# Robot vacuum and mop with emptying station

**Who and why**
- Homes with pets, carpets and hard floors, whose owners want daily cleaning but contact with dust only every few weeks.
- Sold by a consumer brand and made for it under contract. The brand goes on selling wearing parts, so owners must be able to change them.

**Robot**
- Passes under furniture 110 mm high and between chair legs 400 mm apart.
- Crosses 15 mm door sills and stops at stairs.
- Finds its way in dark rooms.
- Moves at 0.25 m/s or more, with 3,000 Pa at its fan.
- Rated 14.4 V and 50 W at full suction; runs 4.1 hours on one charge at its lowest.
- Holds 250 ml of dust and 150 ml of water, and leaves no puddle where it stands.
- Survives a hand pressing on its top with 100 N.

**Station**
- The robot returns, charges and is emptied without help.
- Holds 2.5 litres of dust, which the owner throws away without touching it.
- At most 260 mm wide, 260 mm deep and 440 mm high.
- Runs on 220 to 240 V through the brand's two-core lead with an IEC 60320 C17 connector.

**Both**
- Together at most 7 kg.
- Household safety to IEC 60335-2-2.
- Filters, brushes and mop cloth change without tools, the battery with one screwdriver.

**Making**
- 30,000 sets a year.
- The maker is a plastics moulder and appliance assembler. Its tool room builds moulds with straight slides, but no collapsing or unscrewing cores. Assembly is by hand with screwdrivers.

**Design reasoning**

**Which end goes into the station**

Chair legs 400 mm apart suggest a body of about 350 mm, and I make it round, so that it can turn on the spot in any corner it has entered. In the dark a camera sees little, so a bought laser scanner turns on the centre. It needs a turret above the deck: deck at 79 mm, turret top at 100.

The dust bin sits at the rear, just behind the roller. The battery and main board fill the front. Emptying through the nose would need a duct under the battery. With 11 mm of height and a 2 mm wall it lifts everything by 13 mm, to 113, and the furniture limit is 110. So the robot backs in to be emptied.

Charging from the rear as well would save a turn, but the mop covers the underside behind the roller, and pads there would be hidden whenever it is fitted. The pads therefore sit either side of the front caster, and the robot drives in nose first to charge.

They lie 53 mm behind the nose. With the nose stopped at the front of a 233 mm deep station, the contacts would stick out to 286 mm, over the 260 allowed. I cut a recess into the tower instead, and the nose goes inside.

**Keeping wheels and roller on the floor**

Fixed wheels would hang in the air once the belly, 11 mm up, sat on a sill. Each wheel gets an arm 55 mm long that drops 30.5 degrees, which is 28 mm. A tension spring pulls about 13 N (an estimate) at 30 mm above the pivot, so the tyre is pressed down with 13 x 30/55 = 7 N. The body lays about 9 N on it, so on a level floor the arm rests on its stop.

The motor lies on the pivot, so its cable only twists. It gives 4 W at 4,600 rpm, or 8.3 mN m. Three spur stages of 56:1 make 82 rpm, which on a 70 mm tyre is 0.3 m/s. At 70 % efficiency the wheel gets 0.33 N m. A 15 mm sill asks for 9 N x 29 mm = 0.26 N m. Two 685 ball bearings carry the overhung wheel; the inner one sees 9 x 24.2/15.3 = 14 N. Acetal gears always meet PA6 ones, because unlike plastics wear each other less.

The roller, 42 mm across and 150 long, has rubber blades and bristle strips. Held at a fixed height it would float over hard floor or dig into carpet. I put roller, motor and gearbox in a tray that pivots 65 mm ahead and rests on the floor by its weight, with 1.7 mm of travel down and 4 up. A flared EPDM boot joins it to the bin. The motor's 9 W at 10,500 rpm through 8.6:1 gives about 0.05 N m at 1,230 rpm, with 30 % lost in the gears.

Two side brushes on bought gear motors reach 43 mm past the rim. The bumper floats on two pegs with 4 mm of travel, against springs that start at 2.2 N together and end at 3.4. The turret cap slides 2 mm in the same way, because low furniture would meet it first.

**Air, dust and water**

A 55 mm impeller at 24,000 rpm has a tip speed of 69 m/s; 0.6 x 1.2 x 69² is about 3,400 Pa. A bought blower rated 3,300 Pa fits on the left, beside the bin, and blows out through slots in the flank.

The bin's dust room is about 95 x 83 x 39 mm, some 300 ml. It is smoked polycarbonate, because two docking receivers look through its rear wall. A sprung flap underneath opens to the station's suction.

Four cells in series give 14.4 V. One string of 2.6 Ah would allow 37 Wh/4.1 h = 9 W, which the roller motor alone can use. Two strings give 75 Wh, a mean of 18 W.

The mop tank has about 19,000 mm² under 11 mm of water, some 200 ml. Its drip holes are 0.8 mm: surface tension holds 4 x 0.072/0.0008 = 360 Pa, against 110 Pa of water. A small air pump in the robot lets the water go, so the tank that comes off needs no valve or wiring.

**The tower**

A bagless container would meet the volume, but its owner would tip out loose dust. I use a bag with a card collar. The room for it is about 20,000 mm² by 136 mm, 2.7 litres. The stack is recess to 116 mm, motor can to 230, bag chamber to 384 and lid to 394.5.

Dust travels through a floor duct 38 x 11 mm and a 28 mm pipe. At 20 m/s that takes 8.4 litres a second, from a bought 800 W motor in rubber mounts. In the pipe the air slows to 13 m/s, and to 9 where the duct is 24 mm high; if dust settles there in the test, the duct must be lower. If the inlet blocks, an estimated 18 kPa over 26,000 mm² draws the lid down with 470 N, so lid and chamber are ribbed. The same pull closes the seal, and the lid needs no catch. A funnel on the platform catches a runner under the bin up to 7 mm off centre.

A tower in 1 mm sheet steel would add about 1.5 kg to a 6 kg pair and break the limit, so the shells are moulded too.

**Shapes that the moulds allow**

At 30,000 a year nearly every rigid piece is injection moulded, with walls near 2 mm and 0.6 degrees of draft. Where an opening would need an awkward core, the mould halves shut on each other along faces that lean 3 degrees. The chassis, battery door, motor can, and the station's base and outer shells are V0 grades, as they lie round the battery or the mains. Most rubber parts are pressed; gaskets, the deck's top plate and the cloth are die-cut. The wheel axles are turned stainless steel, and the contacts are stamped.

**Putting it together**

Wheel modules, roller drive and caster are built on the bench. The chassis takes the caster from below and the others from above, then blower, pump, bumper and main board. Cables run to sockets along the board's edges, and a 4 mm silicone hose joins the pump to the nipple above the mop. The scanner's lead has a loop, so it plugs in under the raised top. Six screws from below close the robot; battery, roller, brushes, bin and mop follow. The station's base goes on last, with its leads plugged in beside the open tower. Nearly all screws are thread-forming, 2.2 or 2.9 mm.

**Against the brief**

The model doesn't yet have two changes asked for below, the slide in the bag's collar and mains parts for 220 to 240 V.

- Furniture and chair legs: met, 100 mm high and 350.4 mm wide; the bristles bend.
- Sill: to be tested. On a sharp 15 mm edge plain friction would have to reach 1.4, so the tread blocks must bite; if they slip, they must be deeper. The wheel's torque lifts 0.33/0.029 = 11 N; its load with tank and bin full has yet to be worked out.
- Stairs: to be tested, forward and in reverse. Three cliff sensors look down at the front. With these alone the robot would be blind to a drop in reverse, and could fall downstairs on to someone. So two more look down 95 mm behind the wheels, through openings in the mop module's dry corners, which cost no water; the cloth is cut away under them. A full tank and bin bring the weight, by estimate, almost over the wheels, so the robot could tip backward once the mop hangs free. It must stop while the cloth, which begins 62 mm behind the wheels, still rests on the floor. That leaves 95 - 62 = 33 mm and takes 0.3²/(2 x 0.033) = 1.36 m/s², a friction of 0.14, which the tyres can hold; every 10 ms of delay costs 3 of the 33 mm. The test must show that it stops in time with tank and bin full, and that light thrown back by the edges of the openings, or by a wet cloth, isn't taken for floor.
- Dark rooms: to be tested; the scanner brings its own light.
- Speed: met on level floor, 0.3 m/s.
- Suction: met at the blower by its rating, 3,300 Pa.
- 14.4 V: met. 50 W: to be tested. Blower, roller, side brushes and scanner are rated 44 together, and the wheel motors 4 each, which makes 52. Motors draw more than they give, so the limit holds only if they run below their ratings. Their draw at work must be added up before release; over 50 W, the roller must turn more slowly.
- 4.1 hours: to be tested; the mean draw must stay under 18 W.
- Dust and water: met, about 300 and 200 ml. Puddle: to be tested, since the cloth draws on the holes.
- Hand on top: to be tested, the turret above all.
- Return and charging: to be tested. Emptying without help: to be tested with the mop off, missed with it fitted. It hangs down to the floor and would strike the platform, so the robot then only charges. The duct needs the platform's height, and the robot has no room to lift the mop over it. A question for the buyer before release: may emptying wait until the owner takes the mop off?
- Bag: 2.5 litres to be tested, throwing dust away untouched missed. Its room is 2.7 litres, but suction may fall before it is full, and nothing closes the hole in its collar when it comes out. Before release it must be bought with a slide in the collar that shuts the hole as the bag is pulled out; holder and gasket then need room for it. That has yet to be worked out: to lap the 30 mm hole by 2 mm all round, the slide must be 34 mm high, and the collar reaches only 26 mm below the hole. A few weeks between bags: to be tested; over three, 2.5 litres allow 119 ml a day.
- Station: met, 225 wide, 233 deep and 394.5 mm high.
- Mains lead: met, with a C18 inlet. Voltage: not shown; vacuum motor and supply are specified for 230 V, and must be ordered for 220 to 240.
- Mass: met, about 6 kg by estimate.
- Safety standard: to be tested.
- Making: no thread is moulded, so no core unscrews; the tool room must confirm that straight slides free every piece. Screwdrivers alone: missed, as the mop tank is welded by ultrasound, and bearings and gears are pressed on. Has the maker a welder and presses? Without a welder, the tank's lid needs screws and a seal; without presses, hand presses must be bought.
- Changing parts: met. Two barbs hold each side brush on its shaft, in a recess too narrow for fingers to squeeze them. With square tops they would never let go, so they slope on top as well, 30 degrees off the shaft. Each takes about 18 N to bend in by 0.4 mm; with friction of 0.25, a pull of 2 x 18 x 0.97 = 35 N frees the brush. Filters, roller and cloth need no tool; the battery door has three screws.

design.py (build123d, millimetres) builds the pieces and their assembly, and ends with product, the parts list, where each made piece names the folder of its shop programs. Its other words: bodies: what moves as one, the first standing still; joins: how the copies of a body hold; joints: a tree, each at 0 in the pose drawn; stops: copies that meet at the end of a range; couples: gears, screws, belts and cables; rolls: how it runs on the floor; springs: their two ends; cables: drawn only; order: each copy with the way it comes from, and how far; show: about six seconds of the product at work; along: threaded on before the wire is fixed; bends: pressed aside as the other moves; limbs: a latch, tab or flap that bends as part of its piece; yearly: how many are made in a year; spec: the ratings, loads, sizes and flows of such a product; drives: what moves each axis. Part 1 of 5:

FILE: design.py
"""Round vacuuming and mopping robot with a laser scanner, docked at its emptying station."""
import collections
import functools
import math

from build123d import *


# ---------------------------------------------------------------- moulding and screws
WALL, RIB, DRAFT, SEAT_DRAFT, SHUT_DRAFT = 2.2, 1.4, 0.6, 0.55, 3
CORNER_R, ROOT_R = 1.1, 0.5  # inside corners between walls, and at the roots of ribs
BIG_BOSS, BIG_PILOT, BIG_CLEAR = 6.4, 2.3, 3.2  # for thread-forming screws 2.9
SMALL_BOSS, SMALL_PILOT, SMALL_CLEAR = 5.2, 1.7, 2.5  # for thread-forming screws 2.2
POST_D, POST_BORE, POST_FLOOR = 11, 7.2, 2.5  # hollow screw posts

# ---------------------------------------------------------------- robot: skin
ROBOT_R, ROBOT_H = 175, 100
FLANK_R, FLANK_LEAN = 173.4, 0.0125
BELLY_Z, BELLY_R, BELLY_EDGE_R = 11, 138, 152
LEDGE_Z, SILL_Z, SPLIT_Z, RIM_Z, DECK_Z, RIM_TOP = 18, 20, 43, 65, 79, 81
DRUM_R, PLATE_R, PLATE_T, RING_R = 162, 150, 1.5, 155.5
SHELL_END_X, BIN_ANGLE = -7, 130.6
GROOVE_Z, GROOVE_W, GROOVE_ANGLES = [34 + 5.75 * k for k in range(5)], 2.4, (95.5, 128)
VENT_ANGLES, SPEAKER_ANGLE, EXHAUST_ANGLE = (111.5, 122.5), 102, 100
WINDOW_Y, WINDOW_Z, WINDOW_T = 135, (34, 61.5), 1.3
EYE_ANGLE, EYE_Z, EYE_W, EYE_H = -73.7, 49, 21, 28
BUMPER_Z, BUMPER_TRAVEL, BUMPER_YAW, BUMPER_IN_R, BUMPER_LIP_R = 22, 4, 1.2, 170, 166.5
STRIP_Z, STRIP_TOP, STRIP_START_X, STRIP_SCREW_R = 15.8, 32, 6, 169.4
STRIP_ANGLES = [19 * k - 85.5 for k in range(10)]
TURRET_R, TURRET_LIP_Z, TURRET_RING_R, HEAD_R = 36.5, 89, 41, 30.5
TURRET_FOOT_Z, TURRET_TRAVEL, TURRET_SPRING_X, TURRET_SPRING_Z, TURRET_GATE = 68.5, 2, -41.3, 72.6, (-16, -47, 72)  # the turret is a second bumper
KEY_X, KEY_PITCH, KEY_R, KEY_FOOT_Z = 105, 32, 9, 70
KEY_SCREWS, KEY_ROOT_Y = [(KEY_X - 10, 24), (KEY_X + 10, 24)], 21

# ---------------------------------------------------------------- robot: underside
BRUSH_X, BRUSH_Y, BRUSH_REACH, BRUSH_ANGLE, DOME_Z = 97, 94, 84, 29, 8
CASTER_X, CASTER_R, CASTER_TRAIL, CASTER_WHEEL_R, CASTER_WHEEL_HALF = 120, 18.5, 5.5, 9, 6.2
PAD_X, PAD_Y, PAD_SIZE, PAD_T = 122, 41, 20, 0.5
ROLLER_X, ROLLER_Z, ROLLER_R, ROLLER_HALF, TUNNEL_Y, HOOD_END = -25, 21, 21, 76, 82, 94.7
GUARD_Y, GUARD_X, COVER_Z, HOOK_Y, TAB_Y = 27, (-47.5, -7), 2.5, 46, (35, 58)
# The roller floats in a tray, whose pivot lies level with it: 1.7 down and 4 up
TRAY_R, TRAY_WALL, TRAY_Z, TRAY_SWING = 24.8, 1.8, 8.5, (-1.5, 3.5)
TRAY_PIVOT_X, TRAY_PIVOT_D, TRAY_ARM_Y, TRAY_ARM_Z, CLAMP_Y, CLAMP_REACH = 40, 4.4, 26, 17, 21, 6
KEEPER_X, KEEPER_TOP = (-53.9, 2.6), 10  # the inner faces of the bars that the cover's catches lie on
CLIFF_R, CLIFF_ANGLES = 148, (-56.5, 0, 56.5)
TAIL_CLIFF_X, TAIL_CLIFF_Y = -95, 128  # over the dry corners of the mop module
DOOR_SCREWS = [(24, 0), (101.5, -27.5), (101.5, 27.5)]
TOWERS = [(x, side * y) for x, y in ((127, 63), (41, 66), (-128, 72)) for side in (-1, 1)]
MOP_R, MOP_X, MOP_Z, MOP_TOP, MOP_LID_Z = 171.6, -60, 2, 17.7, 15.2
MOP_WING_X, MOP_WING_Y, MOP_NOTCH_X, MOP_NOTCH_Y, LATCH_ANGLE = -29, 148.8, -132, 24, 111

# ---------------------------------------------------------------- robot: drives
WHEEL_R, WHEEL_W, HUB_R, TREAD_BLOCKS, ARM_Y, ARM_DROP = 35, 18, 30, 20, 125, 30.5
# Gear stages as (module, pinion teeth, wheel teeth)
STAGE_1, STAGE_2, STAGE_3 = (0.5, 12, 44), (0.6, 12, 48), (0.8, 12, 46)
IDLER_TEETH, ROLLER_TEETH, SHIFT, BACKLASH, ROLLER_TRAIN_ANGLE = 36, 28, 0.3, 0.08, 20
SPAN_1, SPAN_2, SPAN_3 = (m * (a + b) / 2 for m, a, b in (STAGE_1, STAGE_2, STAGE_3))
ARM_L = SPAN_1 + SPAN_2 + SPAN_3
IDLER_AT = STAGE_2[0] * (IDLER_TEETH + ROLLER_TEETH) / 2
FIRST_AT = IDLER_AT + STAGE_2[0] * (IDLER_TEETH + STAGE_2[1]) / 2
MOTOR_AT = FIRST_AT + SPAN_1
CASE_FLOOR, CASE_H, CASE_LID, GEAR_Z, GEAR_TOP, PIN_D = 2, 12.8, 2, 2.3, 12.5, 2  # both gearboxes
ARM_PIN_Z, ROLLER_PIN_Z, PIN_TOP, PIN_HOLE, PIN_BOSS = -1, 1, 15, 2.05, 4.4  # the gears' pins are shut in between blind holes
GEAR_GATE_X, GEAR_GATE_SINK, GATE_RELIEF = 5.5, 0.5, 0.6  # a gear's gate lies on a pad in its web, below the face that runs
# The faces of the motor cans 370 and 385
Can = collections.namedtuple("Can", "d length encoder nose shaft thread screw_r")
WHEEL_CAN, ROLLER_CAN, SHAFT_FLAT = Can(24.4, 31, True, 6.4, 2, 3, 8.5), Can(27.7, 38, False, 10, 2.3, 2.5, 8), 0.4
ARM_NOSE_R, ARM_TAIL_R, TRUNNION_R, PIVOT_R = 15, 22, 14, 3.5
ARM_LUGS = [(-SPAN_1, 16), (-SPAN_1, -16), (-ARM_L - 23, 0)]
LEVER_X, LEVER_H, LEVER_R, LEVER_T, AXLE_CHAMFER = -8.3, 30, 4, 3, 0.3
CAM_R, CAM_ANGLES = 17.25, (54, 74)  # the lift switch leaves the cam at 24 degrees, 23 of the wheel's 28 down
SWITCH_BODY, SWITCH_TIP, SWITCH_PRESS = 6.4, 9.9, 1.5  # a microswitch, from its flange; it travels 2.5 and switches at 0.7
AXLE_STEPS = [(4, -17, -4.5), (5.005, -4.5, 2), (6.8, 2, 2.5), (6, 2.5, 12.3), (5.005, 12.3, 17.3)]  # diameter, from, to; the bearings' seats are 5 k5
WHEEL_BEARING, BEARING_PRESS, BEARING_BOSS, LEAD_IN = (5, 11, 5), 0.06, 16, 0.4  # every bearing also lies between shoulders
WELL_X, WELL_Y, HOUSING_TOP, SPRING_POST_X = (-38, 71), (104, 145), 60.5, -24
HOUSING_SCREWS, EAR_ANGLES, EAR_T = [(-45, 136), (25, 152), (78, 110)], (0, -90, 180), 3
ROLLER_CASE_Y, ROLLER_FEET = -84.3, [(ROLLER_X + dx, -90) for dx in (-17, 64)]
BRUSH_EAR, BRUSH_SEAT_Z = 20, 22

# ---------------------------------------------------------------- robot: inside
BAY_X, BAY_Y, BAY_TOP, BIN_STOP_X = -54, 55.5, 62, -55.3
BIN_X, BIN_Y, BIN_Z, BIN_TOP, BIN_BACK_X = -58, 55, 20.1, 62.6, -157
INLET_Y, INLET_Z, OUTLET_X, OUTLET_Z = 28, (30, 43), (-104, -66), (25, 35)
PORT_X, PORT_Y, PORT_RIM_X, PORT_RIM_Y, SKIRT_END_Z, RUNNER_Y, RUNNER_Z = (-154.5, -143.5), 14, (-158.5, -134.5), 19.7, 13.3, 22.5, 15.8
FUNNEL_FLARE, FUNNEL_WAY_Y = 7, 39  # the station's funnel catches the runner so far off centre, and passes through a notch in the ledge
FLAP_X, FLAP_Z, FLAP_T, FLAP_LAP, FLAP_OPEN, FLAP_PIN = -140, 17.5, 1.2, 1.5, 55, (1.5, 36)
FILTER_X, FILTER_Y, FILTER_H, FILTER_GASKET_T = (-130.4, -61.2), (32, 34, 38, 50), 38, 4.2
BATTERY_X, BATTERY_SIZE, BATTERY_PAD_T = 74.5, (38, 135, 38), 3  # 4S2P of 18650 cells with their protection board and sleeve
BATTERY_HOLE = BATTERY_X, -61
BOARD_X, BOARD_Y, BOARD_Z, BOARD_T = (48, 132), 56, 61.5, 1.6
BOARD_SCREWS = [(60, -48), (60, 48), (89, -48), (89, 48), (122, 15)]
BLOWER_X, BLOWER_Y, BLOWER_R, BLOWER_Z, BLOWER_EAR_Z = -85, 100, 32, 41, 46
IMPELLER_R, BLOWER_RPM = 27.5, 24000
BLOWER_SCREWS, DUCT_SCREWS, DUCT_Y, DUCT_TOP = [(-49, 92), (-120, 88)], [(-112, 105), (-58, 105)], 58.5, 38.5
SCANNER_Z, SCANNER_SCREW_R, BELT_SPAN, BELT_ANGLE, BELT_Z, BELT_D, HEAD_PULLEY_R, MOTOR_PULLEY_R = 56, 47, 52, 75, 63, 1.5, 27, 4
GUIDE_X, GUIDE_Y, GUIDE_D, BUMPER_SPRING_X, BUMPER_SPRING_Z, FLAG_Y, FORK_X = 147, 42, 5, (135.6, 163), 30, 25, 136
BUMPER_EAR_X, BUMPER_EAR_Y, BUMPER_REST_X = (8, 14), 155, (1, 17)  # each end of the bumper slides on a sill in the chassis's wall
PAD_SCREW_X, PAD_SEAT_Z = 107, 19
CROSS_RIB_X = 9
FLOOR_RIBS = [((CROSS_RIB_X, y), (54, y)) for y in (-62, -36, -10, 10, 36, 62)] + [((CROSS_RIB_X, -70), (CROSS_RIB_X, 103)), ((CROSS_RIB_X, 80), (66, 80))]
LEDGE_RIBS = [((-108, -57), (-108, -126)), ((-62, -57), (-62, -140)), ((-108, -86), (-62, -86)), ((-140, -57), (-140, -89.5)), ((-140, 57), (-140, 89.5))]
DECK_RIB_ANGLES, DECK_RIB_RINGS, DECK_RIB_Z = (42, 68, 120, 150, 180, 210, 240, 292, 318), (60, 140), 73.2
PUMP_AT, NIPPLE_AT, FILLER_AT, MOP_PEGS = (-85, -115), (-85, -75), (-100, 60), [(-122, -92), (-122, 102)]
PUMP_Z, NIPPLE_D, NIPPLE_TOP = 32, 3.2, 26.5  # spout and nipple take a hose of 4 x 2
MOP_SWITCH_AT, MOP_SWITCH_GRIP, HOMING_ANGLE, HOMING_Z = (-74, -66), 0.06, 155, 50

# ---------------------------------------------------------------- station, about its own axis
STATION_X, TOWER_R, TOWER_LEAN = 216, 112.3, 0.009  # the tower narrows upward by the mould's draft
SKIRT_Z, SEAM_Z, LID_Z, STATION_H, LID_R = 1, 181, 386, 394.5, 109.2
RECESS_X, PANEL_X, ROOF_Z, PLATFORM_Z, RAMP_SLOPE, LIGHT_Z = -15, -23, 116, 16.5, 0.12, 142
HOOD_X, HOOD_Y, HOOD_Z, LIGHT_R = 120, 30, 71, 107.4
NOTCH_X, NOTCH_Y = -74, 21  # the caster's way into the platform
BASE_Z, BASE_TOP, TOWER_DECK_Z, POST_SEAT_Z = 1.5, 3.5, 119, 60
STATION_POSTS = [(5, -88), (5, 88), (76, -56), (76, 56)]
FEET = [(-70, -62), (-70, 62), (48, -84), (48, 84)]
MOUTH_X, MOUTH_L, MOUTH_W, MOUTH_FRONT, MOUTH_Y, MOUTH_Z = -49, 19, 35, -71, 31.7, 14.8
CHANNEL_X, CHANNEL_Y, CHANNEL_SEAT_Z, HATCH_X, HATCH_Y, HATCH_Z = (-59.5, 90.4), 19, 3.7, (-65, 92.4), 31, (0.8, 2.3)  # the floor duct and its cover
HATCH_SCREWS, DOCK_SWITCH_Z = [(x, y) for x in (-45, 15, 75) for y in (-27, 27)], 34
RISER_X, RISER_D, RISER_WALL, RISER_Z, ELBOW_Z = 74, 32, 1.8, (28, 328), 345
CONTACT_SCREW_X, CONTACT_Z, CONTACT_T, CONTACT_W = -45, 7.5, 0.6, 7
MOTOR_X, CAN_R, CAN_Z, CHAMBER_Z, CAN_FOOT_R, CAN_LUG_R = -15, 57, 128, 230, 46, 62
CHAMBER_R, CHAMBER_X, CHAMBER_TOP, CHAMBER_WALL, CHAMBER_CORNER_R, COARSE_T, CAGE_H, BAG_R, BAG_X = 97.5, 54, 382, 2.5, 1.3, 8, 5, 91, 42
COLLAR_HALF, COLLAR_Z, COLLAR_GASKET_T = 40.7, (3.4, 5.4), 5  # the bag's card collar, measured from the chamber's wall
HINGE_X, HINGE_Z, HINGE_Y, HINGE_R, LEAF_T, RELIEF_Y, LID_STOP_Z, LID_STOP_T, LID_T, LID_OPEN = 101, 381, 10, 4.3, 4, 40, 371.9, 5, 3, 100
LID_SEAL_T, BAG_SENSOR_AT, BAG_EYE_D = 3.2, (-32, 350), 4
CONTROL_X, CONTROL_Y, CONTROL_Z = (2, 64), (-78, -38), 10
DECK_HOLE, BEACON_HOLE, CABLE_WAY_D = (52, -68), (-32, 60), 12  # cable ways that pass the plugs
CONTROL_SCREWS = [(6, -42), (6, -74), (60, -42), (60, -74)]
SUPPLY_SCREWS, INLET_SCREWS, PANEL_PEGS = [(-3, 56), (63, 56)], [(101, -18), (101, 18)], [(y, z) for y in (-80, 80) for z in (32, 100)]

CUT, KEEP = Mode.SUBTRACT, Mode.INTERSECT
UPRIGHT = Rot(90, 0, 0)  # stands a plan on the XZ plane; its z points to -y
FACING = Rot(0, 0, 90) * UPRIGHT  # stands a plan on the YZ plane; its z points to +x
FLIP, ALONG_X = Rot(180, 0, 0), Rot(0, 90, 0)


# ================================================================ features
def polar(r, angle, x=0, y=0):
    return x + r * math.cos(math.radians(angle)), y + r * math.sin(math.radians(angle))


def lean(z0, z1, draft):
    return abs(z1 - z0) * math.tan(math.radians(draft))


def flank(z):
    """The radius of the robot's white flank at a height."""
    return FLANK_R - (z - SILL_Z) * FLANK_LEAN


def tower(z):
    """The radius of the station at a height."""
    return TOWER_R - z * TOWER_LEAN


def ramp(x):
    """The height of the station's platform."""
    return PLATFORM_Z + (x - RECESS_X) * RAMP_SLOPE


def outline(corners, inset=0.0):
    """A closed line through corners (x, y) or (x, y, radius), moved inward by inset."""
    points = [Vector(*c[:2]) for c in corners]
    sense = math.copysign(1, sum(a.cross(b).Z for a, b in zip(points, points[1:] + points[:1])))
    bends = []
    for k, (point, corner) in enumerate(zip(points, corners)):
        u, v = (point - points[k - 1]).normalized(), (points[(k + 1) % len(points)] - point).normalized()
        point = point + Vector(-u.Y - v.Y, u.X + v.X) * (sense * inset / (1 + u.dot(v)))
        if len(corner) < 3 or not corner[2]:
            bends.append([point])
            continue
        turn = math.atan2(u.cross(v).Z, u.dot(v))
        radius = max(corner[2] - inset * sense * math.copysign(1, turn), 0.1)
        leg = radius * math.tan(abs(turn) / 2)
        bends.append([point - u * leg, point + (v - u).normalized() * radius * (1 / math.cos(turn / 2) - 1), point + v * leg])
    edges = []
    for bend, following in zip(bends, bends[1:] + bends[:1]):
        edges += [Edge.make_three_point_arc(*bend)] if len(bend) == 3 else []
        edges.append(Edge.make_line(bend[-1], following[0]))
    return Wire(edges)


def lozenge(a, b, inset=0.0):
    """A closed line round two circles (x, y, radius), moved inward by inset."""
    way = math.degrees(math.atan2(b[1] - a[1], b[0] - a[0]))
    side = math.degrees(math.acos((a[2] - b[2]) / math.dist(a[:2], b[:2])))
    on = lambda circle, angle: polar(circle[2] - inset, way + angle, *circle[:2])
    return Wire([Edge.make_line(on(a, -side), on(b, -side)), Edge.make_three_point_arc(on(b, -side), on(b, 0), on(b, side)),
                 Edge.make_line(on(b, side), on(a, side)), Edge.make_three_point_arc(on(a, side), on(a, 180), on(a, -side))])


def drafted(section, z0, z1, draft):
    """Extrudes section(inset) from z0, where it has its size, to z1; it narrows by the draft on the way."""
    if not draft:
        return Solid.extrude(Face(Pos(0, 0, z0) * section(0)), (0, 0, z1 - z0))
    start, end = Pos(0, 0, z0) * section(0), Pos(0, 0, z1) * section(lean(z0, z1, draft))
    sides = [Face(Wire.make_polygon([a @ 0, a @ 1, b @ 1, b @ 0])) if a.geom_type == GeomType.LINE else Shell.make_loft([Wire([a]), Wire([b])], ruled=True).face()
             for a, b in zip(start.edges(), end.edges())]
    return Solid(Shell([Face(start), *sides, Face(end)]))


def prism(corners, z0, z1, draft=DRAFT, inset=0.0):
    return drafted(lambda more: outline(corners, inset + more), z0, z1, draft)


def oblong(a, b, z0, z1, draft=DRAFT, inset=0.0):
    return drafted(lambda more: lozenge(a, b, inset + more), z0, z1, draft)


def pad(x0, x1, y0, y1, z0, z1, r=0, draft=DRAFT):
    return prism([(x0, y0, r), (x1, y0, r), (x1, y1, r), (x0, y1, r)], z0, z1, draft)


def block(x0, x1, y0, y1, z0, z1, r=0):
    return pad(x0, x1, y0, y1, z0, z1, r, 0)


def rib(a, b, z0, z1):
    """A rib from one point to another, RIB thick at its root z0."""
    return Pos(*a) * Rot(0, 0, math.degrees(math.atan2(b[1] - a[1], b[0] - a[0]))) * pad(0, math.dist(a, b), -RIB / 2, RIB / 2, z0, z1)


def boss(x, y, z0, z1, d, draft=DRAFT):
    start = Plane((x, y, z0), x_dir=(1, 0, 0), z_dir=(0, 0, z1 - z0))
    if not draft:
        return Solid.make_cylinder(d / 2, abs(z1 - z0), start)
    return Solid.make_cone(d / 2, d / 2 - lean(z0, z1, draft), abs(z1 - z0), start)


def rod(x, y, z0, z1, d):
    return boss(x, y, z0, z1, d, 0)


def waisted(x0, x1, y0, y1, z0, z, z1, r=0):
    """A pad that has its size at the parting height z, and is drafted from there both ways."""
    return pad(x0, x1, y0, y1, z, z0, r) + pad(x0, x1, y0, y1, z, z1, r)


def lead_in(x, y, z, way, d, size=LEAD_IN):
    """The chamfer at the mouth z of a hole that runs along way."""
    return boss(x, y, z, z + way * (size + 0.1), d + 2 * size, 45)


def seat(z0, z1, d):
    """A seat on the z axis that is d across at its middle, with the least draft from z0 to z1."""
    return boss(0, 0, z0, z1, d + lean(z0, z1, SEAT_DRAFT), SEAT_DRAFT)


def turned(profile):
    """A profile of (radius, z) corners, revolved about z."""
    return Solid.revolve(Face(UPRIGHT * outline(profile)), 360, Axis.Z)


def arc(profile, start, end):
    """The same, from one angle to another."""
    return Solid.revolve(Face(Rot(0, 0, start) * UPRIGHT * outline(profile)), end - start, Axis.Z)


def across(profile, y0, y1):
    """A profile of (x, z) corners, extruded along y."""
    return UPRIGHT * prism(profile, -y1, -y0, 0)


def cross_rod(x, z, y0, y1, d):
    return UPRIGHT * rod(x, z, -y1, -y0, d)


def both(*solids):
    """The features, and their mirror images on the other side."""
    return [*solids, *(s.mirror(Plane.XZ) for s in solids)]


def rounded(body, radius, z):
    """A body whose edges at a height are rounded."""
    return body.fillet(radius, body.edges().filter_by_position(Axis.Z, z - 0.01, z + 0.01))


def sharp_edges(body):
    """The edges at which a body's faces meet at an angle."""
    normals = collections.defaultdict(list)
    for face in body.faces():
        for edge in face.edges():
            normals[edge].append(face.normal_at(edge @ 0.5))
    return ShapeList(edge for edge, pair in normals.items() if pair[0].get_angle(pair[-1]) > 20)


def roots(body, z, way=1):
    """The inside corners in which walls stand on a floor at a height; with way -1, in which they hang from a roof."""
    floors = [f for f in body.faces().filter_by(Plane.XY).filter_by_position(Axis.Z, z - 0.01, z + 0.01) if f.normal_at().Z * way > 0]
    walls = {edge for f in body.faces() if (f.center().Z - z) * way > 0.01 for edge in f.edges()} & set(sharp_edges(body))
    return ShapeList(edge for f in floors for edge in f.edges() if edge in walls)


def footed(body, z, radius, way=1):
    """A rib or post whose root is rounded into a floor at a height; with way -1, into a roof."""
    floor = block(-200, 200, -200, 200, z - 60 * way, z)
    whole = body + floor
    return whole.fillet(radius, roots(whole, z, way)) - (floor - body)


def gear_face(module, teeth, shift):
    """Involute teeth of 20 degrees. A pinion (shift over 0) has a tooth on x, a wheel a gap."""
    pitch = module * teeth / 2
    base, tip, root = pitch * math.cos(math.radians(20)), pitch + module * (1 + shift), pitch - module * (1.25 - shift)
    involute = lambda r: math.tan(math.acos(base / r)) - math.acos(base / r)
    thickness = module * (math.pi / 2 + 2 * shift * math.tan(math.radians(20))) - BACKLASH
    half = lambda r: math.degrees(thickness / 2 / pitch + involute(pitch) - involute(max(r, base)))
    radii, step, edges = (root, (max(root, base) + tip) / 2, tip), 360 / teeth, []
    for k in range(teeth):
        middle = step * (k + 0.5 * (shift < 0))
        up, down = ([polar(r, middle + side * half(r)) for r in radii] for side in (-1, 1))
        edges += [Edge.make_three_point_arc(*up), Edge.make_line(up[2], down[2]), Edge.make_three_point_arc(*down[::-1]),
                  Edge.make_line(down[0], polar(root, middle + step - half(root)))]
    return Face(Wire(edges))


def teeth(module, count, shift, z0, z1):
    return Solid.extrude(Pos(0, 0, z0) * gear_face(module, count, shift), (0, 0, z1 - z0))


def web(inner, outer, z0, z1):
    """The ring-shaped pocket between a gear's hub and its rim, open at z0."""
    return boss(0, 0, z0, z1, outer, 2) - boss(0, 0, z0, z1, inner, -2)


# ================================================================ robot: chassis
DOOR = [(10, -53, 3), (47, -53), (47, -73, 3), (98, -73, 3), (98, -33), (106, -33, 3), (106, -22, 3), (97, -22)]
DOOR += [(x, -y, *r) for x, y, *r in DOOR[::-1]]
FLOOR_Z = BELLY_Z + WALL
BATTERY_Z = FLOOR_Z + BATTERY_PAD_T * 2 / 3
BATTERY_TOP = BATTERY_Z + BATTERY_SIZE[2] + 0.3
CASTER_ROOF, CASTER_TOP = 26.3, 36
CLIFFS = [Rot(0, 0, angle) * Pos(CLIFF_R, 0) for angle in CLIFF_ANGLES]
TAIL_CLIFFS = [Pos(TAIL_CLIFF_X, side * TAIL_CLIFF_Y) * Rot(0, 0, 90) for side in (-1, 1)]
LATCHES = [Rot(0, 0, side * LATCH_ANGLE) for side in (-1, 1)]
HOMING_PLACES = [Rot(0, 0, side * HOMING_ANGLE) for side in (-1, 1)]
CLAMP_SCREWS = [(TRAY_PIVOT_X + dx, side * CLAMP_Y) for side in (-1, 1) for dx in (-CLAMP_REACH, CLAMP_REACH)]
LID_FACE = MOP_LID_Z + 1.8
MOP_SWITCH_Z = LID_FACE + SWITCH_TIP - SWITCH_PRESS


def brush_domes(inset):
    top = LEDGE_Z + 1 + inset
    dome = turned([(0, DOME_Z + inset), (15, DOME_Z + inset, 20), (26.8 - inset, DOME_Z + 2.4 + inset, 4 - inset), (27 - inset, top), (0, top)])
    return both((Pos(BRUSH_X, BRUSH_Y) * dome) & boss(0, 0, top + 1, 0, 2 * (153.6 - inset), 1))


def belly(inset):
    """The dished underside with the two brush domes and the caster's fairing; inset by a wall it is the room above them."""
    low, top = BELLY_Z + inset, LEDGE_Z + 1 + inset
    dish = turned([(0, low), (BELLY_R - inset / 4, low), (BELLY_EDGE_R + 2 + inset * 0.9, top + inset * 0.05), (0, top + inset * 0.05)])
    fairing = turned([(0, low), (BELLY_R + 2, low), (BELLY_EDGE_R + 4, top), (0, top)]) & prism([(CASTER_X, -24), (160, -16), (160, 16), (CASTER_X, 24)], top, low - 1, 20, inset - 1)
    return (dish & pad(BAY_X + inset + 0.03, 200, -200, 200, top + 1, 0, draft=0.8)).fuse(*brush_domes(inset), *([] if inset else [fairing]))


def tray_way():
    """The room under the ledge and the bay's wall, in which the tray's catches rise."""
    return pad(BAY_X - 6, BAY_X + 2.5, -TUNNEL_Y - 3.5, TUNNEL_Y + 3.5, LEDGE_Z, BELLY_Z - 1, draft=-SHUT_DRAFT)


def pad_frames():
    """The shallow recesses round the charging pads."""
    return both(block(PAD_X - 14, PAD_X + 14, PAD_Y - 13.5, PAD_Y + 13.5, 10, BELLY_Z + 0.4, 1))


def tray_opening():
    """The floor is open round the tray, its end cap, its gearbox and its front catches."""
    z, side, front = (BELLY_Z - 1, FLOOR_Z + 0.5), TUNNEL_Y + 3.5, ROLLER_X + TRAY_R + 1.7
    return [tray_way(), block(BAY_X + 2, front, -side, side, *z), block(ROLLER_X - 11.5, ROLLER_X + 11.5, 0, HOOD_END + 1.5, *z, 1),
            block(ROLLER_X - 13.5, front, ROLLER_CASE_Y - 16.5, 0, *z, 1), *both(block(0, KEEPER_X[1] + 2.6, HOOK_Y - 8, HOOK_Y + 8, *z, 1))]


def wheel_well():
    """The opening for the left wheel module."""
    return pad(*WELL_X, *WELL_Y, BELLY_Z - 1, WHEEL_R + 1, 2, -DRAFT) & boss(0, 0, 0, 40, 2 * 159.3, -DRAFT)


def battery_socket(play):
    """The body and the flange of the socket in the roof of the battery's bay; with play, their seat."""
    x, y = BATTERY_HOLE
    return [block(x - half - play, x + half + play, y - side - play, y + side + play, BATTERY_TOP - play, BATTERY_TOP + height) for half, side, height in ((6, 4, 4), (8, 5, 1))]


def boot_window():
    return FACING * pad(-INLET_Y - 8, INLET_Y + 8, INLET_Z[0] - 7, INLET_Z[1] + 12, BAY_X - 3, BAY_X + 5, 4)


def switch_pocket(x, y, z0, z1, grip=0.0):
    """Takes a microswitch from z0, where its flange lies; for a press fit it is narrower by grip on each side."""
    return pad(x - 8.42 + grip, x + 4.42 - grip, y - 2.92 + grip, y + 2.92 - grip, z0, z1)


def speaker_cradle():
    """A slot, open at the top, in which the speaker stands on a rib."""
    cradle = pad(160.4, 168.9, -11.9, 11.9, SILL_Z - 0.5, 46, 2) - pad(162.3, 167.1, -10.05, 10.05, SILL_Z, 47, ROOT_R + 0.1, -DRAFT) - pad(165, 170, -8, 8, 34, 47, draft=-DRAFT)
    return Rot(0, 0, SPEAKER_ANGLE) * (footed(cradle, SILL_Z, ROOT_R) + pad(161.5, 168, -0.8, 0.8, SILL_Z - 0.5, 32.6))


@functools.cache
def make_chassis():
    # The black bottom cover is moulded in one with the chassis
    bat_x, bat_y = BATTERY_SIZE[0] / 2 + 1, BATTERY_SIZE[1] / 2 + 1.5
    above_floor = turned([(0, BELLY_Z + 1), (BELLY_R - 0.3, BELLY_Z + 1), (BELLY_EDGE_R, LEDGE_Z + 1), (171, LEDGE_Z + 1), (171, 80), (0, 80)]).fuse(*brush_domes(1.5))
    low, sill = BELLY_Z + 0.5, SILL_Z - 0.5
    with BuildPart() as chassis:
        # floor: a ledge all round, dished in front of the bin
        add([rod(0, 0, LEDGE_Z, SILL_Z, 2 * DRUM_R), rod(0, 0, LEDGE_Z, SILL_Z, 2 * 172.6) & block(-200, SHELL_END_X, -200, 200, 0, 30), belly(0)])
        add(belly(WALL), mode=CUT)
        fillet(roots(chassis.part, LEDGE_Z, -1).sort_by(Axis.X)[0], CORNER_R)
        # front wall, bin bay and rear wall
        front = turned([(159.7, sill), (161.95, sill), (161.7, SPLIT_Z), (159.95, SPLIT_Z)]) & pad(SHELL_END_X - 1.5, 200, -200, 200, 0, 50)
        front -= both(pad(140, 170, FLAG_Y - 3, GUIDE_Y + 8, SPLIT_Z + 1, BUMPER_Z - 0.2), pad(*BUMPER_REST_X, 150, 170, BUMPER_Z - 0.1, SPLIT_Z + 1, draft=-DRAFT))
        rear = turned([(165.4, sill), (167.8, sill), (167.35, BAY_TOP), (165.85, BAY_TOP)]) & pad(-200, -112, BAY_Y + 0.3, 200, 19, 70)
        side = pad(-180, BAY_X + 1, BAY_Y, BAY_Y + 2.4, sill, BAY_TOP) & boss(0, 0, 19, 70, 2 * 167)
        left = side - pad(OUTLET_X[0] - 6.5, OUTLET_X[1] + 6.5, 50, 62, 70, SILL_Z - 1)
        add([*front.solids(), *both(rear), *left.solids(), side.mirror(Plane.XZ), pad(BAY_X, BAY_X + 2.4, -BAY_Y - 2.4, BAY_Y + 2.4, LEDGE_Z, BAY_TOP)])
        corners = lambda x, y: [chassis.edges().sort_by_distance((x, way * y, SPLIT_Z))[0] for way in (-1, 1)]
        long_roots = lambda: roots(chassis.part, SILL_Z).filter_by(lambda edge: edge.length > 30)
        fillet(corners(-154, BAY_Y + 3) + [e for e in long_roots() if abs(e.center().Y) > BAY_Y + 1 or 0 < e.center().X < DRUM_R - 1], CORNER_R)
        fillet([e for e in long_roots() if abs(abs(e.center().Y) - BAY_Y) < 1], ROOT_R)  # beside the bin
        fillet(corners(BAY_X, BAY_Y), CORNER_R)
        add(both(pad(BIN_STOP_X, BAY_X + 1, 39.5, 50.5, sill, BIN_FLOOR)))  # the bin's stops stand clear of the rounded corner
        add(pad(-150, BIN_X - 4, -BAY_Y - 1.5, -BIN_Y - 0.1, sill, 24, 0.7))  # a rail that holds the bin against the outlet's gasket
        # housings that open downward, wells, pockets and posts
        well = pad(WELL_X[0] - 2.3, WELL_X[1] + 2.3, WELL_Y[0] - 2.3, WELL_Y[1] + 2.3, low, WHEEL_R, 4) & rod(0, 0, 0, 40, 2 * 161)
        add(both(well & above_floor))
        fillet(roots(chassis.part, FLOOR_Z), CORNER_R)
        add(prism(DOOR, BELLY_Z + 0.1, FLOOR_Z + WALL, inset=-WALL))
        battery_bay = pad(BATTERY_X - bat_x - WALL, BATTERY_X + bat_x + WALL, -bat_y - WALL, bat_y + WALL, low, BATTERY_TOP + WALL, 4)
        caster_well = boss(CASTER_X, 0, low, CASTER_ROOF + WALL, 2 * (CASTER_R + 1 + WALL))
        add([footed(rounded(battery_bay, CORNER_R + WALL, BATTERY_TOP + WALL), FLOOR_Z + WALL, CORNER_R), footed(rounded(caster_well, CORNER_R + WALL, CASTER_ROOF + WALL), FLOOR_Z, CORNER_R)])
        cliff_pocket = pad(-5.5, 5.5, -10.5, 10.5, low, 24, 2)
        cliff_pocket += footed(cliff_pocket, SILL_Z, ROOT_R) & block(4.8, 7, -12, 12, sill, 24)  # on the side where it stands on the ledge
        standing = [*(place * cliff_pocket for place in CLIFFS),
                    *(footed(boss(x, y, low if x > BAY_X else sill, BAY_TOP, POST_D), FLOOR_Z if x > BAY_X else SILL_Z, CORNER_R) for x, y in TOWERS),
                    *both(*(boss(x, y, low, WHEEL_R, BIG_BOSS) for x, y in HOUSING_SCREWS),
                          pad(GUIDE_X - 6, GUIDE_X + 6, GUIDE_Y - 5, GUIDE_Y - 3, low, BUMPER_Z - 0.1),
                          pad(GUIDE_X - 6, GUIDE_X + 6, GUIDE_Y + 3, GUIDE_Y + 5, low, BUMPER_Z - 0.1),
                          pad(GUIDE_X - 0.9, GUIDE_X + 0.9, GUIDE_Y - 4, GUIDE_Y + 4, low, BUMPER_Z - 0.1), boss(GUIDE_X, GUIDE_Y, low, BUMPER_Z + 3, GUIDE_D + 0.25))]
        add([footed(rib(a, b, low + 1, ROLLER_Z), FLOOR_Z + WALL * (max(abs(a[1]), abs(b[1])) < -DOOR[0][1]), ROOT_R) for a, b in FLOOR_RIBS])
        add([footed(rib(*ends, sill, 28), SILL_Z, ROOT_R) for ends in LEDGE_RIBS])
        add([s & above_floor for s in standing])
        seat_x = BUMPER_SPRING_X[0]
        spring_seat = pad(seat_x - 2.4, seat_x + 1.2, GUIDE_Y - 6.2, GUIDE_Y + 6.2, low + 1, BUMPER_SPRING_Z + 4)
        add([*(footed(boss(x, y, BATTERY_TOP + 1, BOARD_Z, BIG_BOSS), BATTERY_TOP + WALL, ROOT_R) if x < 100 else boss(x, y, CASTER_ROOF + 1, BOARD_Z, BIG_BOSS) for x, y in BOARD_SCREWS),
             *(footed(boss(x, y, FLOOR_Z + 1, 20, SMALL_BOSS), FLOOR_Z + WALL, ROOT_R) for x, y in DOOR_SCREWS),
             *(boss(x, y, FLOOR_Z + 1, ROLLER_Z, SMALL_BOSS) for x, y in CLAMP_SCREWS),
             *(boss(x, y, low if x > BAY_X else sill, BLOWER_EAR_Z, BIG_BOSS) for x, y in BLOWER_SCREWS),
             *(footed(boss(x, y, sill, 27, SMALL_BOSS), SILL_Z, ROOT_R) for x, y in DUCT_SCREWS),
             *(boss(PUMP_AT[0] + dx, PUMP_AT[1], sill, PUMP_Z, SMALL_BOSS) for dx in (-14, 14)),
             *(boss(x, y, sill, 25, 8) for x, y in MOP_PEGS),
             boss(*NIPPLE_AT, sill, NIPPLE_TOP, NIPPLE_D + 0.1), boss(*NIPPLE_AT, LEDGE_Z + 0.5, 12.5, 5), Pos(*MOP_SWITCH_AT) * pad(-10, 6, -4.5, 4.5, sill, MOP_SWITCH_Z),
             footed(boss(CASTER_X, 0, CASTER_ROOF + 1, CASTER_TOP, 8.4), CASTER_ROOF + WALL, CORNER_R),
             speaker_cradle(),
             *(footed(place * pad(-5, 5, -10, 10, sill, 24, 2), SILL_Z, ROOT_R) for place in TAIL_CLIFFS),
             *both(spring_seat - pad(seat_x, seat_x + 5, GUIDE_Y - 4.3, GUIDE_Y + 4.3, BUMPER_SPRING_Z - 4.1, 40, draft=-DRAFT),
                   *(boss(BRUSH_X + dx, BRUSH_Y, 10.6, BRUSH_SEAT_Z, SMALL_BOSS) for dx in (-BRUSH_EAR, BRUSH_EAR)),
                   boss(PAD_SCREW_X, PAD_Y, low, PAD_SEAT_Z, SMALL_BOSS), boss(FORK_X, FLAG_Y, low + 0.5, SILL_Z, SMALL_BOSS),
                   pad(TRAY_PIVOT_X - CLAMP_REACH, TRAY_PIVOT_X + CLAMP_REACH, CLAMP_Y - 1.7, CLAMP_Y + 1.7, FLOOR_Z + 1, ROLLER_Z))])
        add([*tray_opening(), prism(DOOR, DOME_Z - 1, FLOOR_Z, inset=-0.3), boot_window(), *both(wheel_well()),
             rounded(pad(BATTERY_X - bat_x, BATTERY_X + bat_x, -bat_y, bat_y, BELLY_Z, BATTERY_TOP, 2), CORNER_R, BATTERY_TOP),
             rounded(boss(CASTER_X, 0, BELLY_Z - 1, CASTER_ROOF, 2 * (CASTER_R + 1)), CORNER_R, CASTER_ROOF),
             *(boss(x, y, BELLY_Z - 1, BAY_TOP - POST_FLOOR, POST_BORE) for x, y in TOWERS),
             *(place * pad(-3.4, 3.4, -8.4, 8.4, 25, 10, 1.4) for place in CLIFFS + TAIL_CLIFFS),
             *(place * pad(160, 170, -5.7, 5.7, HOMING_Z, BAY_TOP + 1, draft=-DRAFT) for place in HOMING_PLACES), switch_pocket(*MOP_SWITCH_AT, MOP_SWITCH_Z, LEDGE_Z, MOP_SWITCH_GRIP),
             block(-200, MOP_NOTCH_X, -MOP_NOTCH_Y + 1, MOP_NOTCH_Y - 1, LEDGE_Z - 1, SILL_Z + 1, 4), block(-200, -152, -FUNNEL_WAY_Y, FUNNEL_WAY_Y, LEDGE_Z - 1, SILL_Z + 1, 4)], mode=CUT)
        # the tray's saddles, and the notches in which its arms come down on their stop
        stop = TRAY_ARM_Z + (TRAY_PIVOT_X - CROSS_RIB_X + RIB / 2) * math.tan(math.radians(TRAY_SWING[0]))
        add([cross_rod(TRAY_PIVOT_X, ROLLER_Z, -TRAY_ARM_Y, TRAY_ARM_Y, TRAY_PIVOT_D + 0.3),
             *both(pad(CROSS_RIB_X - 1, CROSS_RIB_X + 1, TRAY_ARM_Y - 2.5, TRAY_ARM_Y + 2.5, stop, 23, draft=-DRAFT))], mode=CUT)
        # screw holes, saddles, slots and cable ways
        add([*(rod(x, y, 55, 65, BIG_CLEAR) for x, y in TOWERS),
             *(rod(x, y, BOARD_Z, BOARD_Z - 7, BIG_PILOT) for x, y in BOARD_SCREWS),
             *(rod(x, y, FLOOR_Z, 20, SMALL_PILOT) for x, y in DOOR_SCREWS),
             *(rod(x, y, ROLLER_Z, FLOOR_Z + WALL, SMALL_PILOT) for x, y in CLAMP_SCREWS),
             *(rod(x, y, BLOWER_EAR_Z, BLOWER_EAR_Z - 9, BIG_PILOT) for x, y in BLOWER_SCREWS),
             *(rod(x, y, 27, SILL_Z, SMALL_PILOT) for x, y in DUCT_SCREWS),
             *(rod(PUMP_AT[0] + dx, PUMP_AT[1], PUMP_Z, PUMP_Z - 9, SMALL_PILOT) for dx in (-14, 14)),
             boss(*MOP_PEGS[0], LEDGE_Z, 26, 4.5), oblong(*((MOP_PEGS[1][0], MOP_PEGS[1][1] + slack, 2.3) for slack in (-0.7, 0.7)), LEDGE_Z, 26),
             rod(*NIPPLE_AT, 10, 30, 1.4), rod(CASTER_X, 0, 20, 40, 4.2), *battery_socket(0.1), *pad_frames(),
             *(place * block(162.4, 165.4, -4.5, 4.5, 17, 21) for place in LATCHES),
             *both(*(rod(x, y, WHEEL_R, WHEEL_R - 9, BIG_PILOT) for x, y in HOUSING_SCREWS),
                   *(rod(BRUSH_X + dx, BRUSH_Y, BRUSH_SEAT_Z, 14, SMALL_PILOT) for dx in (-BRUSH_EAR, BRUSH_EAR)),
                   rod(PAD_SCREW_X, PAD_Y, PAD_SEAT_Z, 12.2, SMALL_PILOT), rod(FORK_X, FLAG_Y, SILL_Z, 13.4, SMALL_PILOT),
                   rod(BRUSH_X, BRUSH_Y, 5, 12, 9), rod(GUIDE_X, GUIDE_Y, BUMPER_Z + 3, LEDGE_Z + 1, 2),
                   block(PAD_X - PAD_SIZE / 2 - 0.3, PAD_X + PAD_SIZE / 2 + 0.3, PAD_Y - PAD_SIZE / 2 - 0.3, PAD_Y + PAD_SIZE / 2 + 0.3, 10, FLOOR_Z + 2),
                   cross_rod(ARM_L, WHEEL_R, WELL_Y[0] - 4, WELL_Y[0] + 1, 2 * TRUNNION_R + 0.3),
                   cross_rod(ARM_L, WHEEL_R, WELL_Y[1] - 1, WELL_Y[1] + 3, 2 * PIVOT_R + 0.3))], mode=CUT)
    return chassis.part


def make_battery_door():
    with BuildPart() as door:
        add(prism(DOOR, FLOOR_Z, BELLY_Z, 2))
        add([s for x, y in DOOR_SCREWS for s in (rod(x, y, BELLY_Z, FLOOR_Z, SMALL_CLEAR), rod(x, y, BELLY_Z, BELLY_Z + 0.8, 6))], mode=CUT)
        add(block(DOOR[1][0] - 1.5, DOOR[1][0] - 0.5, -60, 60, BELLY_Z, BELLY_Z + 0.3), mode=CUT)  # a seam across it
    return door.part


def make_battery_pad():
    """Lies on the door and holds the pack up against its contacts."""
    return flat(20, 100, BATTERY_PAD_T)


# ================================================================ robot: covers
SHOULDER_Z, FLANGE_R, SHELL_SHUT_R = 75, 170.5, 173.2
SCANNER_SCREWS = [polar(SCANNER_SCREW_R, 45 + 90 * k) for k in range(4)]
KEY_ENDS = [(KEY_X + side * KEY_PITCH / 2, 0, KEY_R) for side in (-1, 1)]
TURRET_WAY = [(x, 0, TURRET_RING_R + 0.3) for x in (-TURRET_TRAVEL, 0)]
TURRET_SEAT_X = TURRET_SPRING_X - (BUMPER_SPRING_X[1] - BUMPER_SPRING_X[0])
SENSOR_NOTCHES = [(0, 24), (EYE_ANGLE, 8)]  # angle and half width of the front and the wall sensor

def flank_sector():
    """The left flank's share of the circle, from the bumper to the bin."""
    corners = [(SHELL_END_X, 100), (SHELL_END_X, 220), polar(260, BIN_ANGLE), polar(130, BIN_ANGLE)]
    return prism(corners, SILL_Z - 1, RIM_Z + 3)


@functools.cache
def shell_skin():
    """The upper shell as a solid, carried down to the sill."""
    drum = turned([(0, SILL_Z), (DRUM_R + 0.25, SILL_Z), (DRUM_R - 0.35, SHOULDER_Z, CORNER_R + 2), (RING_R + 0.1, SHOULDER_Z, CORNER_R), (RING_R, DECK_Z + 0.9), (RING_R - 0.5, DECK_Z + 1.3),
                   (PLATE_R + 0.3, DECK_Z + 1.3), (PLATE_R + 0.25, DECK_Z), (0, DECK_Z)])
    flange = turned([(0, SILL_Z), (FLANGE_R + 0.5, SILL_Z), (FLANGE_R, RIM_Z + 2), (DRUM_R - 0.1, RIM_Z + 2, CORNER_R), (DRUM_R - 0.6, RIM_Z + 6), (0, RIM_Z + 6)])
    flange &= pad(-200, SHELL_END_X - 0.3, -200, 200, SILL_Z - 1, SHOULDER_Z)
    skirt = turned([(0, SILL_Z), (flank(SILL_Z), SILL_Z), (flank(RIM_Z), RIM_Z), (0, RIM_Z)]) & flank_sector()
    return drum.fuse(flange, *both(skirt))


def flank_x(angle):
    return polar(FLANK_R, angle)[0]


def flank_slot(z, start, end):
    """A slot in the left flank between two angles."""
    return UPRIGHT * oblong((flank_x(start), z, GROOVE_W / 2), (flank_x(end), z, GROOVE_W / 2), -130, -180, 0)


def shell_front_way():
    """Takes the chassis's front wall and the two sensors. Its faces lean, as the mould's halves shut on each other along them"""
    notches = [Rot(0, 0, angle) * pad(150, 166, -half - 1.9, half + 1.9, SILL_Z, 59, draft=SHUT_DRAFT) for angle, half in SENSOR_NOTCHES]
    return boss(0, 0, SILL_Z, SPLIT_Z, 2 * (DRUM_R + 1.6), SHUT_DRAFT).fuse(*notches)


@functools.cache
def make_upper_shell():
    room = turned([(0, 10), (DRUM_R - 1.65, 10), (DRUM_R - 2.35, SHOULDER_Z - 2, CORNER_R), (RING_R - 2, SHOULDER_Z - 2), (RING_R - 2.1, DECK_Z - WALL, CORNER_R), (0, DECK_Z - WALL)])
    rear_room = turned([(0, 10), (flank(10) - 2.1, 10), (flank(62) - 2.1, 62, 2), (168, RIM_Z, 2), (0, RIM_Z)]) & pad(-200, SHELL_END_X - 2.4, -200, 200, 9, 70)
    bin_way = prism([(-100, 0), polar(130, BIN_ANGLE), polar(260, BIN_ANGLE), (-260, 0)], SILL_Z - 1, RIM_Z, -DRAFT)
    # the parting runs aslant over each flank's end; inside that line the end is bevelled, so that it draws from the core
    bevel = Rot(0, 0, BIN_ANGLE) * prism([(SHELL_SHUT_R + 2.5, 1), (SHELL_SHUT_R - 7.5, -3), (SHELL_SHUT_R - 7.5, 3), (SHELL_SHUT_R + 2.5, 3)], SILL_Z, RIM_Z)
    groove_layer = turned([(flank(30) - 0.6, 30), (180, 30), (180, 62), (flank(62) - 0.6, 62)])
    with BuildPart() as shell:
        add(shell_skin())
        add([room, rear_room, *both(bin_way & block(-260, -100, -260, 260, 0, 70) - rod(0, 0, 0, 70, 300)), shell_front_way()], mode=CUT)
        add([*both(bevel), oblong(*TURRET_WAY, 70, 85, 0), oblong(*KEY_ENDS, 70, 85, 0, -0.4), block(-168, -163.9, BIN_CATCH_Y[0] - 1.5, BIN_CATCH_Y[1] + 1, 64, 68)], mode=CUT)
        deck = DECK_Z - 1
        add([*(rib(polar(DECK_RIB_RINGS[0], angle), polar(RING_R - 1, angle), deck, DECK_RIB_Z) for angle in DECK_RIB_ANGLES),
             *(boss(0, 0, deck, DECK_RIB_Z, 2 * r + RIB) - boss(0, 0, deck, DECK_RIB_Z, 2 * r - RIB, -DRAFT) for r in DECK_RIB_RINGS)])
        add([*(boss(x, y, deck, BAY_TOP, BIG_BOSS + 0.2) for x, y in TOWERS),
             *(s for x, y in SCANNER_SCREWS for s in (boss(x, y, deck, TURRET_FOOT_Z - 0.1, BIG_BOSS), rib((x, y - 5), (x, y + 5), deck, TURRET_FOOT_Z + 2.1))),
             boss(*TURRET_GATE[:2], deck, TURRET_GATE[2], SMALL_BOSS), pad(TURRET_SEAT_X - 1.8, -45, -5.8, 5.8, deck, TURRET_FOOT_Z + 0.5),
             *(boss(x, y, deck, KEY_FOOT_Z + 1.2, SMALL_BOSS) for x, y in KEY_SCREWS), *both(pad(-140, BIN_X - 2, 44, 45.6, deck, RIM_Z))])
        add([*(rod(x, y, BAY_TOP, DECK_Z - 2, BIG_PILOT) for x, y in TOWERS),
             *(rod(x, y, TURRET_FOOT_Z - 1, DECK_Z - 1.4, BIG_PILOT) for x, y in SCANNER_SCREWS), rod(*TURRET_GATE[:2], 70, DECK_Z - 1.4, SMALL_PILOT),
             pad(TURRET_SEAT_X - 0.05, -44, -4.3, 4.3, TURRET_FOOT_Z, DECK_Z - WALL),
             *(rod(x, y, KEY_FOOT_Z, DECK_Z - 1.4, SMALL_PILOT) for x, y in KEY_SCREWS)], mode=CUT)
        # five grooves on each flank; on the left, exhaust slots and speaker holes open through them
        add(both(*(flank_slot(z, *GROOVE_ANGLES) & groove_layer for z in GROOVE_Z)), mode=CUT)
        add(shell_vents(), mode=CUT)
    return shell.part


def shell_vents():
    slots = [block(flank_x(VENT_ANGLES[1]), flank_x(VENT_ANGLES[0]), 135, 180, z - 1, z + 1) for z in GROOVE_Z]
    holes = [cross_rod(flank_x(SPEAKER_ANGLE) + 4 * k - 6, z, 160, 180, 2) for k in range(4) for z in GROOVE_Z[1:3]]
    return [s - rod(0, 0, 0, 80, 2 * 169.5) for s in slots + holes]


def make_top_plate():
    with BuildPart() as plate:
        with BuildSketch(Plane.XY.offset(DECK_Z)):
            Circle(PLATE_R)
            with Locations((-TURRET_TRAVEL / 2, 0)):
                SlotCenterToCenter(TURRET_TRAVEL, 2 * TURRET_WAY[0][2], mode=CUT)
            with Locations((KEY_X, 0)):
                SlotCenterToCenter(KEY_PITCH, 2 * KEY_R + 0.8, mode=CUT)
        extrude(amount=PLATE_T)
    return plate.part


def rim_profile(inner):
    """The silver rim's section, from the flank over the crown to its inner edge."""
    return [(flank(RIM_Z), RIM_Z), (170, RIM_TOP + 0.6, 8), (inner, RIM_TOP - 0.6), (inner, RIM_TOP - 2.4), (168.4, RIM_TOP - 1.2, 6.2), (FLANGE_R + 0.05, RIM_Z + 2), (FLANGE_R + 0.1, RIM_Z)]


def rim_half(front):
    return pad(*((0.4, 200) if front else (-200, SHELL_END_X - 0.45)), -200, 200, RIM_Z - 1, RIM_TOP + 2, draft=SHUT_DRAFT)


def make_rear_rim():
    with BuildPart() as rim:
        add(arc(rim_profile(RING_R + 0.4), 85, 275))
        add(rim_half(False), mode=KEEP)
    return rim.part


def make_front_rim():
    with BuildPart() as rim:
        add(arc(rim_profile(RING_R + BUMPER_TRAVEL + 0.6), -95, 95))
        add(rim_half(True), mode=KEEP)
    return rim.part


def window_body(play):
    """The dark window; with play, its recess in the bumper."""
    low, high = WINDOW_Z[0] - play, WINDOW_Z[1] + play
    layer = arc([(flank(30) - WINDOW_T, 30), (flank(30) + 10 * play, 30), (flank(64) + 10 * play, 64), (flank(64) - WINDOW_T, 64)], -60, 60)
    shape = block(-WINDOW_Y - play, WINDOW_Y + play, low, high, 90, 190, 3)
    if play:
        shape += block(-4, 4, WINDOW_Z[0] - GATE_RELIEF, high - 1, 90, 190)  # a relief for the vestige of the window's gate
    return layer & FACING * shape


def bumper_eye():
    return UPRIGHT * oblong(*((flank_x(EYE_ANGLE), EYE_Z + side * (EYE_H - EYE_W) / 2, EYE_W / 2) for side in (-1, 1)), 190, 158, 1, -0.2)


def bumper_aperture():
    return FACING * pad(-24, 24, 44, 58, 176, 166, 3)


@functools.cache
def make_bumper():
    """Floats on two pegs, and rests on an ear at each end. A knock on a flank swings it about the far one, so that only the near flag cuts its light gate, which takes 0.8."""
    top, seat_x = BUMPER_Z + 2, BUMPER_SPRING_X[1]
    with BuildPart() as bumper:
        add(arc([(BUMPER_LIP_R, BUMPER_Z), (flank(BUMPER_Z), BUMPER_Z), (flank(RIM_Z), RIM_Z), (BUMPER_IN_R + 0.45, RIM_Z), (BUMPER_IN_R, top), (BUMPER_LIP_R, top)], -95, 95))
        add(pad(0, 200, -200, 200, BUMPER_Z - 1, RIM_Z + 1), mode=KEEP)
        inside = boss(0, 0, BUMPER_Z - 1, 75, 2 * 171.6)
        locator = across([(168, top - 1), (171, top - 1), (171, RIM_Z - 0.5), (FLANGE_R, RIM_Z - 0.5), (170, RIM_Z + 3), (168.5, RIM_Z + 3)], -2, 2) & pad(160, 175, -1.1, 1.1, top - 2, RIM_Z + 4)
        cradle = pad(seat_x - 2.5, 170, GUIDE_Y - 6.2, GUIDE_Y + 6.2, top - 1, BUMPER_SPRING_Z + 4) & inside
        cradle -= pad(seat_x - 9, seat_x, GUIDE_Y - 4.3, GUIDE_Y + 4.3, BUMPER_SPRING_Z - 4.1, 40, draft=-DRAFT)
        add([*(boss(*polar(STRIP_SCREW_R, angle), top - 1, 30, SMALL_BOSS) for angle in STRIP_ANGLES),
             *(Rot(0, 0, angle) * locator for angle in (-57, -19, 19, 57)),
             *both(block(GUIDE_X - 6, 170, GUIDE_Y - 7, GUIDE_Y + 7, BUMPER_Z, top, 2) & inside, cradle, block(*BUMPER_EAR_X, BUMPER_EAR_Y, 168, BUMPER_Z, top, 1),
                   pad(FORK_X + 11, 168, FLAG_Y - 0.8, FLAG_Y + 0.8, BUMPER_Z, 29))])
        add([*(rod(*polar(STRIP_SCREW_R, angle), BUMPER_Z, 28.5, SMALL_PILOT) for angle in STRIP_ANGLES),
             *both(oblong(*((GUIDE_X + dx, GUIDE_Y, GUIDE_D / 2 + 0.12) for dx in (0, BUMPER_TRAVEL)), 20, 25, 0)),
             window_body(0.15), bumper_eye(), bumper_aperture()], mode=CUT)
        add(pad(165, 180, -4, 4, RIM_Z - GATE_RELIEF, RIM_Z + 1, draft=-DRAFT), mode=CUT)  # a relief for the vestige of the rim's gate
    return bumper.part


def make_bumper_window():
    """Lies on its hollow side here: z points ahead."""
    with BuildPart() as window:
        add(ALONG_X.inverse() * window_body(0))
    return window.part


def make_bumper_strip():
    lip = flank(BUMPER_Z) + 0.1
    section = [(158, STRIP_Z), (167.5, STRIP_Z, 4), (173.4, 18.6, 2), (174, BUMPER_Z - 1), (ROBOT_R + 0.2, BUMPER_Z), (ROBOT_R, STRIP_TOP, 0.8), (lip + 0.15, STRIP_TOP),
               (lip, BUMPER_Z), (171.9, BUMPER_Z), (171.6, 19.8, 1), (166.6, LEDGE_Z - 0.2), (158, LEDGE_Z - 0.2)]
    with BuildPart() as strip:
        add(arc(section, -95, 95))
        add(pad(STRIP_START_X, 200, -200, 200, BUMPER_Z, 40) + pad(STRIP_START_X, 200, -200, 200, BUMPER_Z, 10, draft=SHUT_DRAFT), mode=KEEP)
        floor = turned([(160, 17), (167.2, 17), (172.6, 19.4), (172.6, 30), (160, 30)])
        add([boss(*polar(STRIP_SCREW_R, angle), 16.5, BUMPER_Z, 6.6) & floor for angle in STRIP_ANGLES])
        add([s for angle in STRIP_ANGLES for s in (boss(*polar(STRIP_SCREW_R, angle), 14, BUMPER_Z - 1.8, 4.7), rod(*polar(STRIP_SCREW_R, angle), 14, 23, SMALL_CLEAR))], mode=CUT)
        add([Rot(0, 0, a + (b - a) * k / 4) * block(161, 166, -0.5, 0.5, STRIP_Z, STRIP_Z + 0.4) for a, b in zip(STRIP_ANGLES, STRIP_ANGLES[1:]) for k in (1, 2, 3)], mode=CUT)
    return strip.part


def turret_skin():
    """Below the lip it leans more, as the mould's halves shut on each other in the windows"""
    lip = TURRET_R + 0.05
    return turned([(0, TURRET_FOOT_Z), (lip + lean(TURRET_FOOT_Z, TURRET_LIP_Z, SHUT_DRAFT), TURRET_FOOT_Z), (lip, TURRET_LIP_Z), (TURRET_R - 0.2, ROBOT_H, 2), (0, ROBOT_H)])
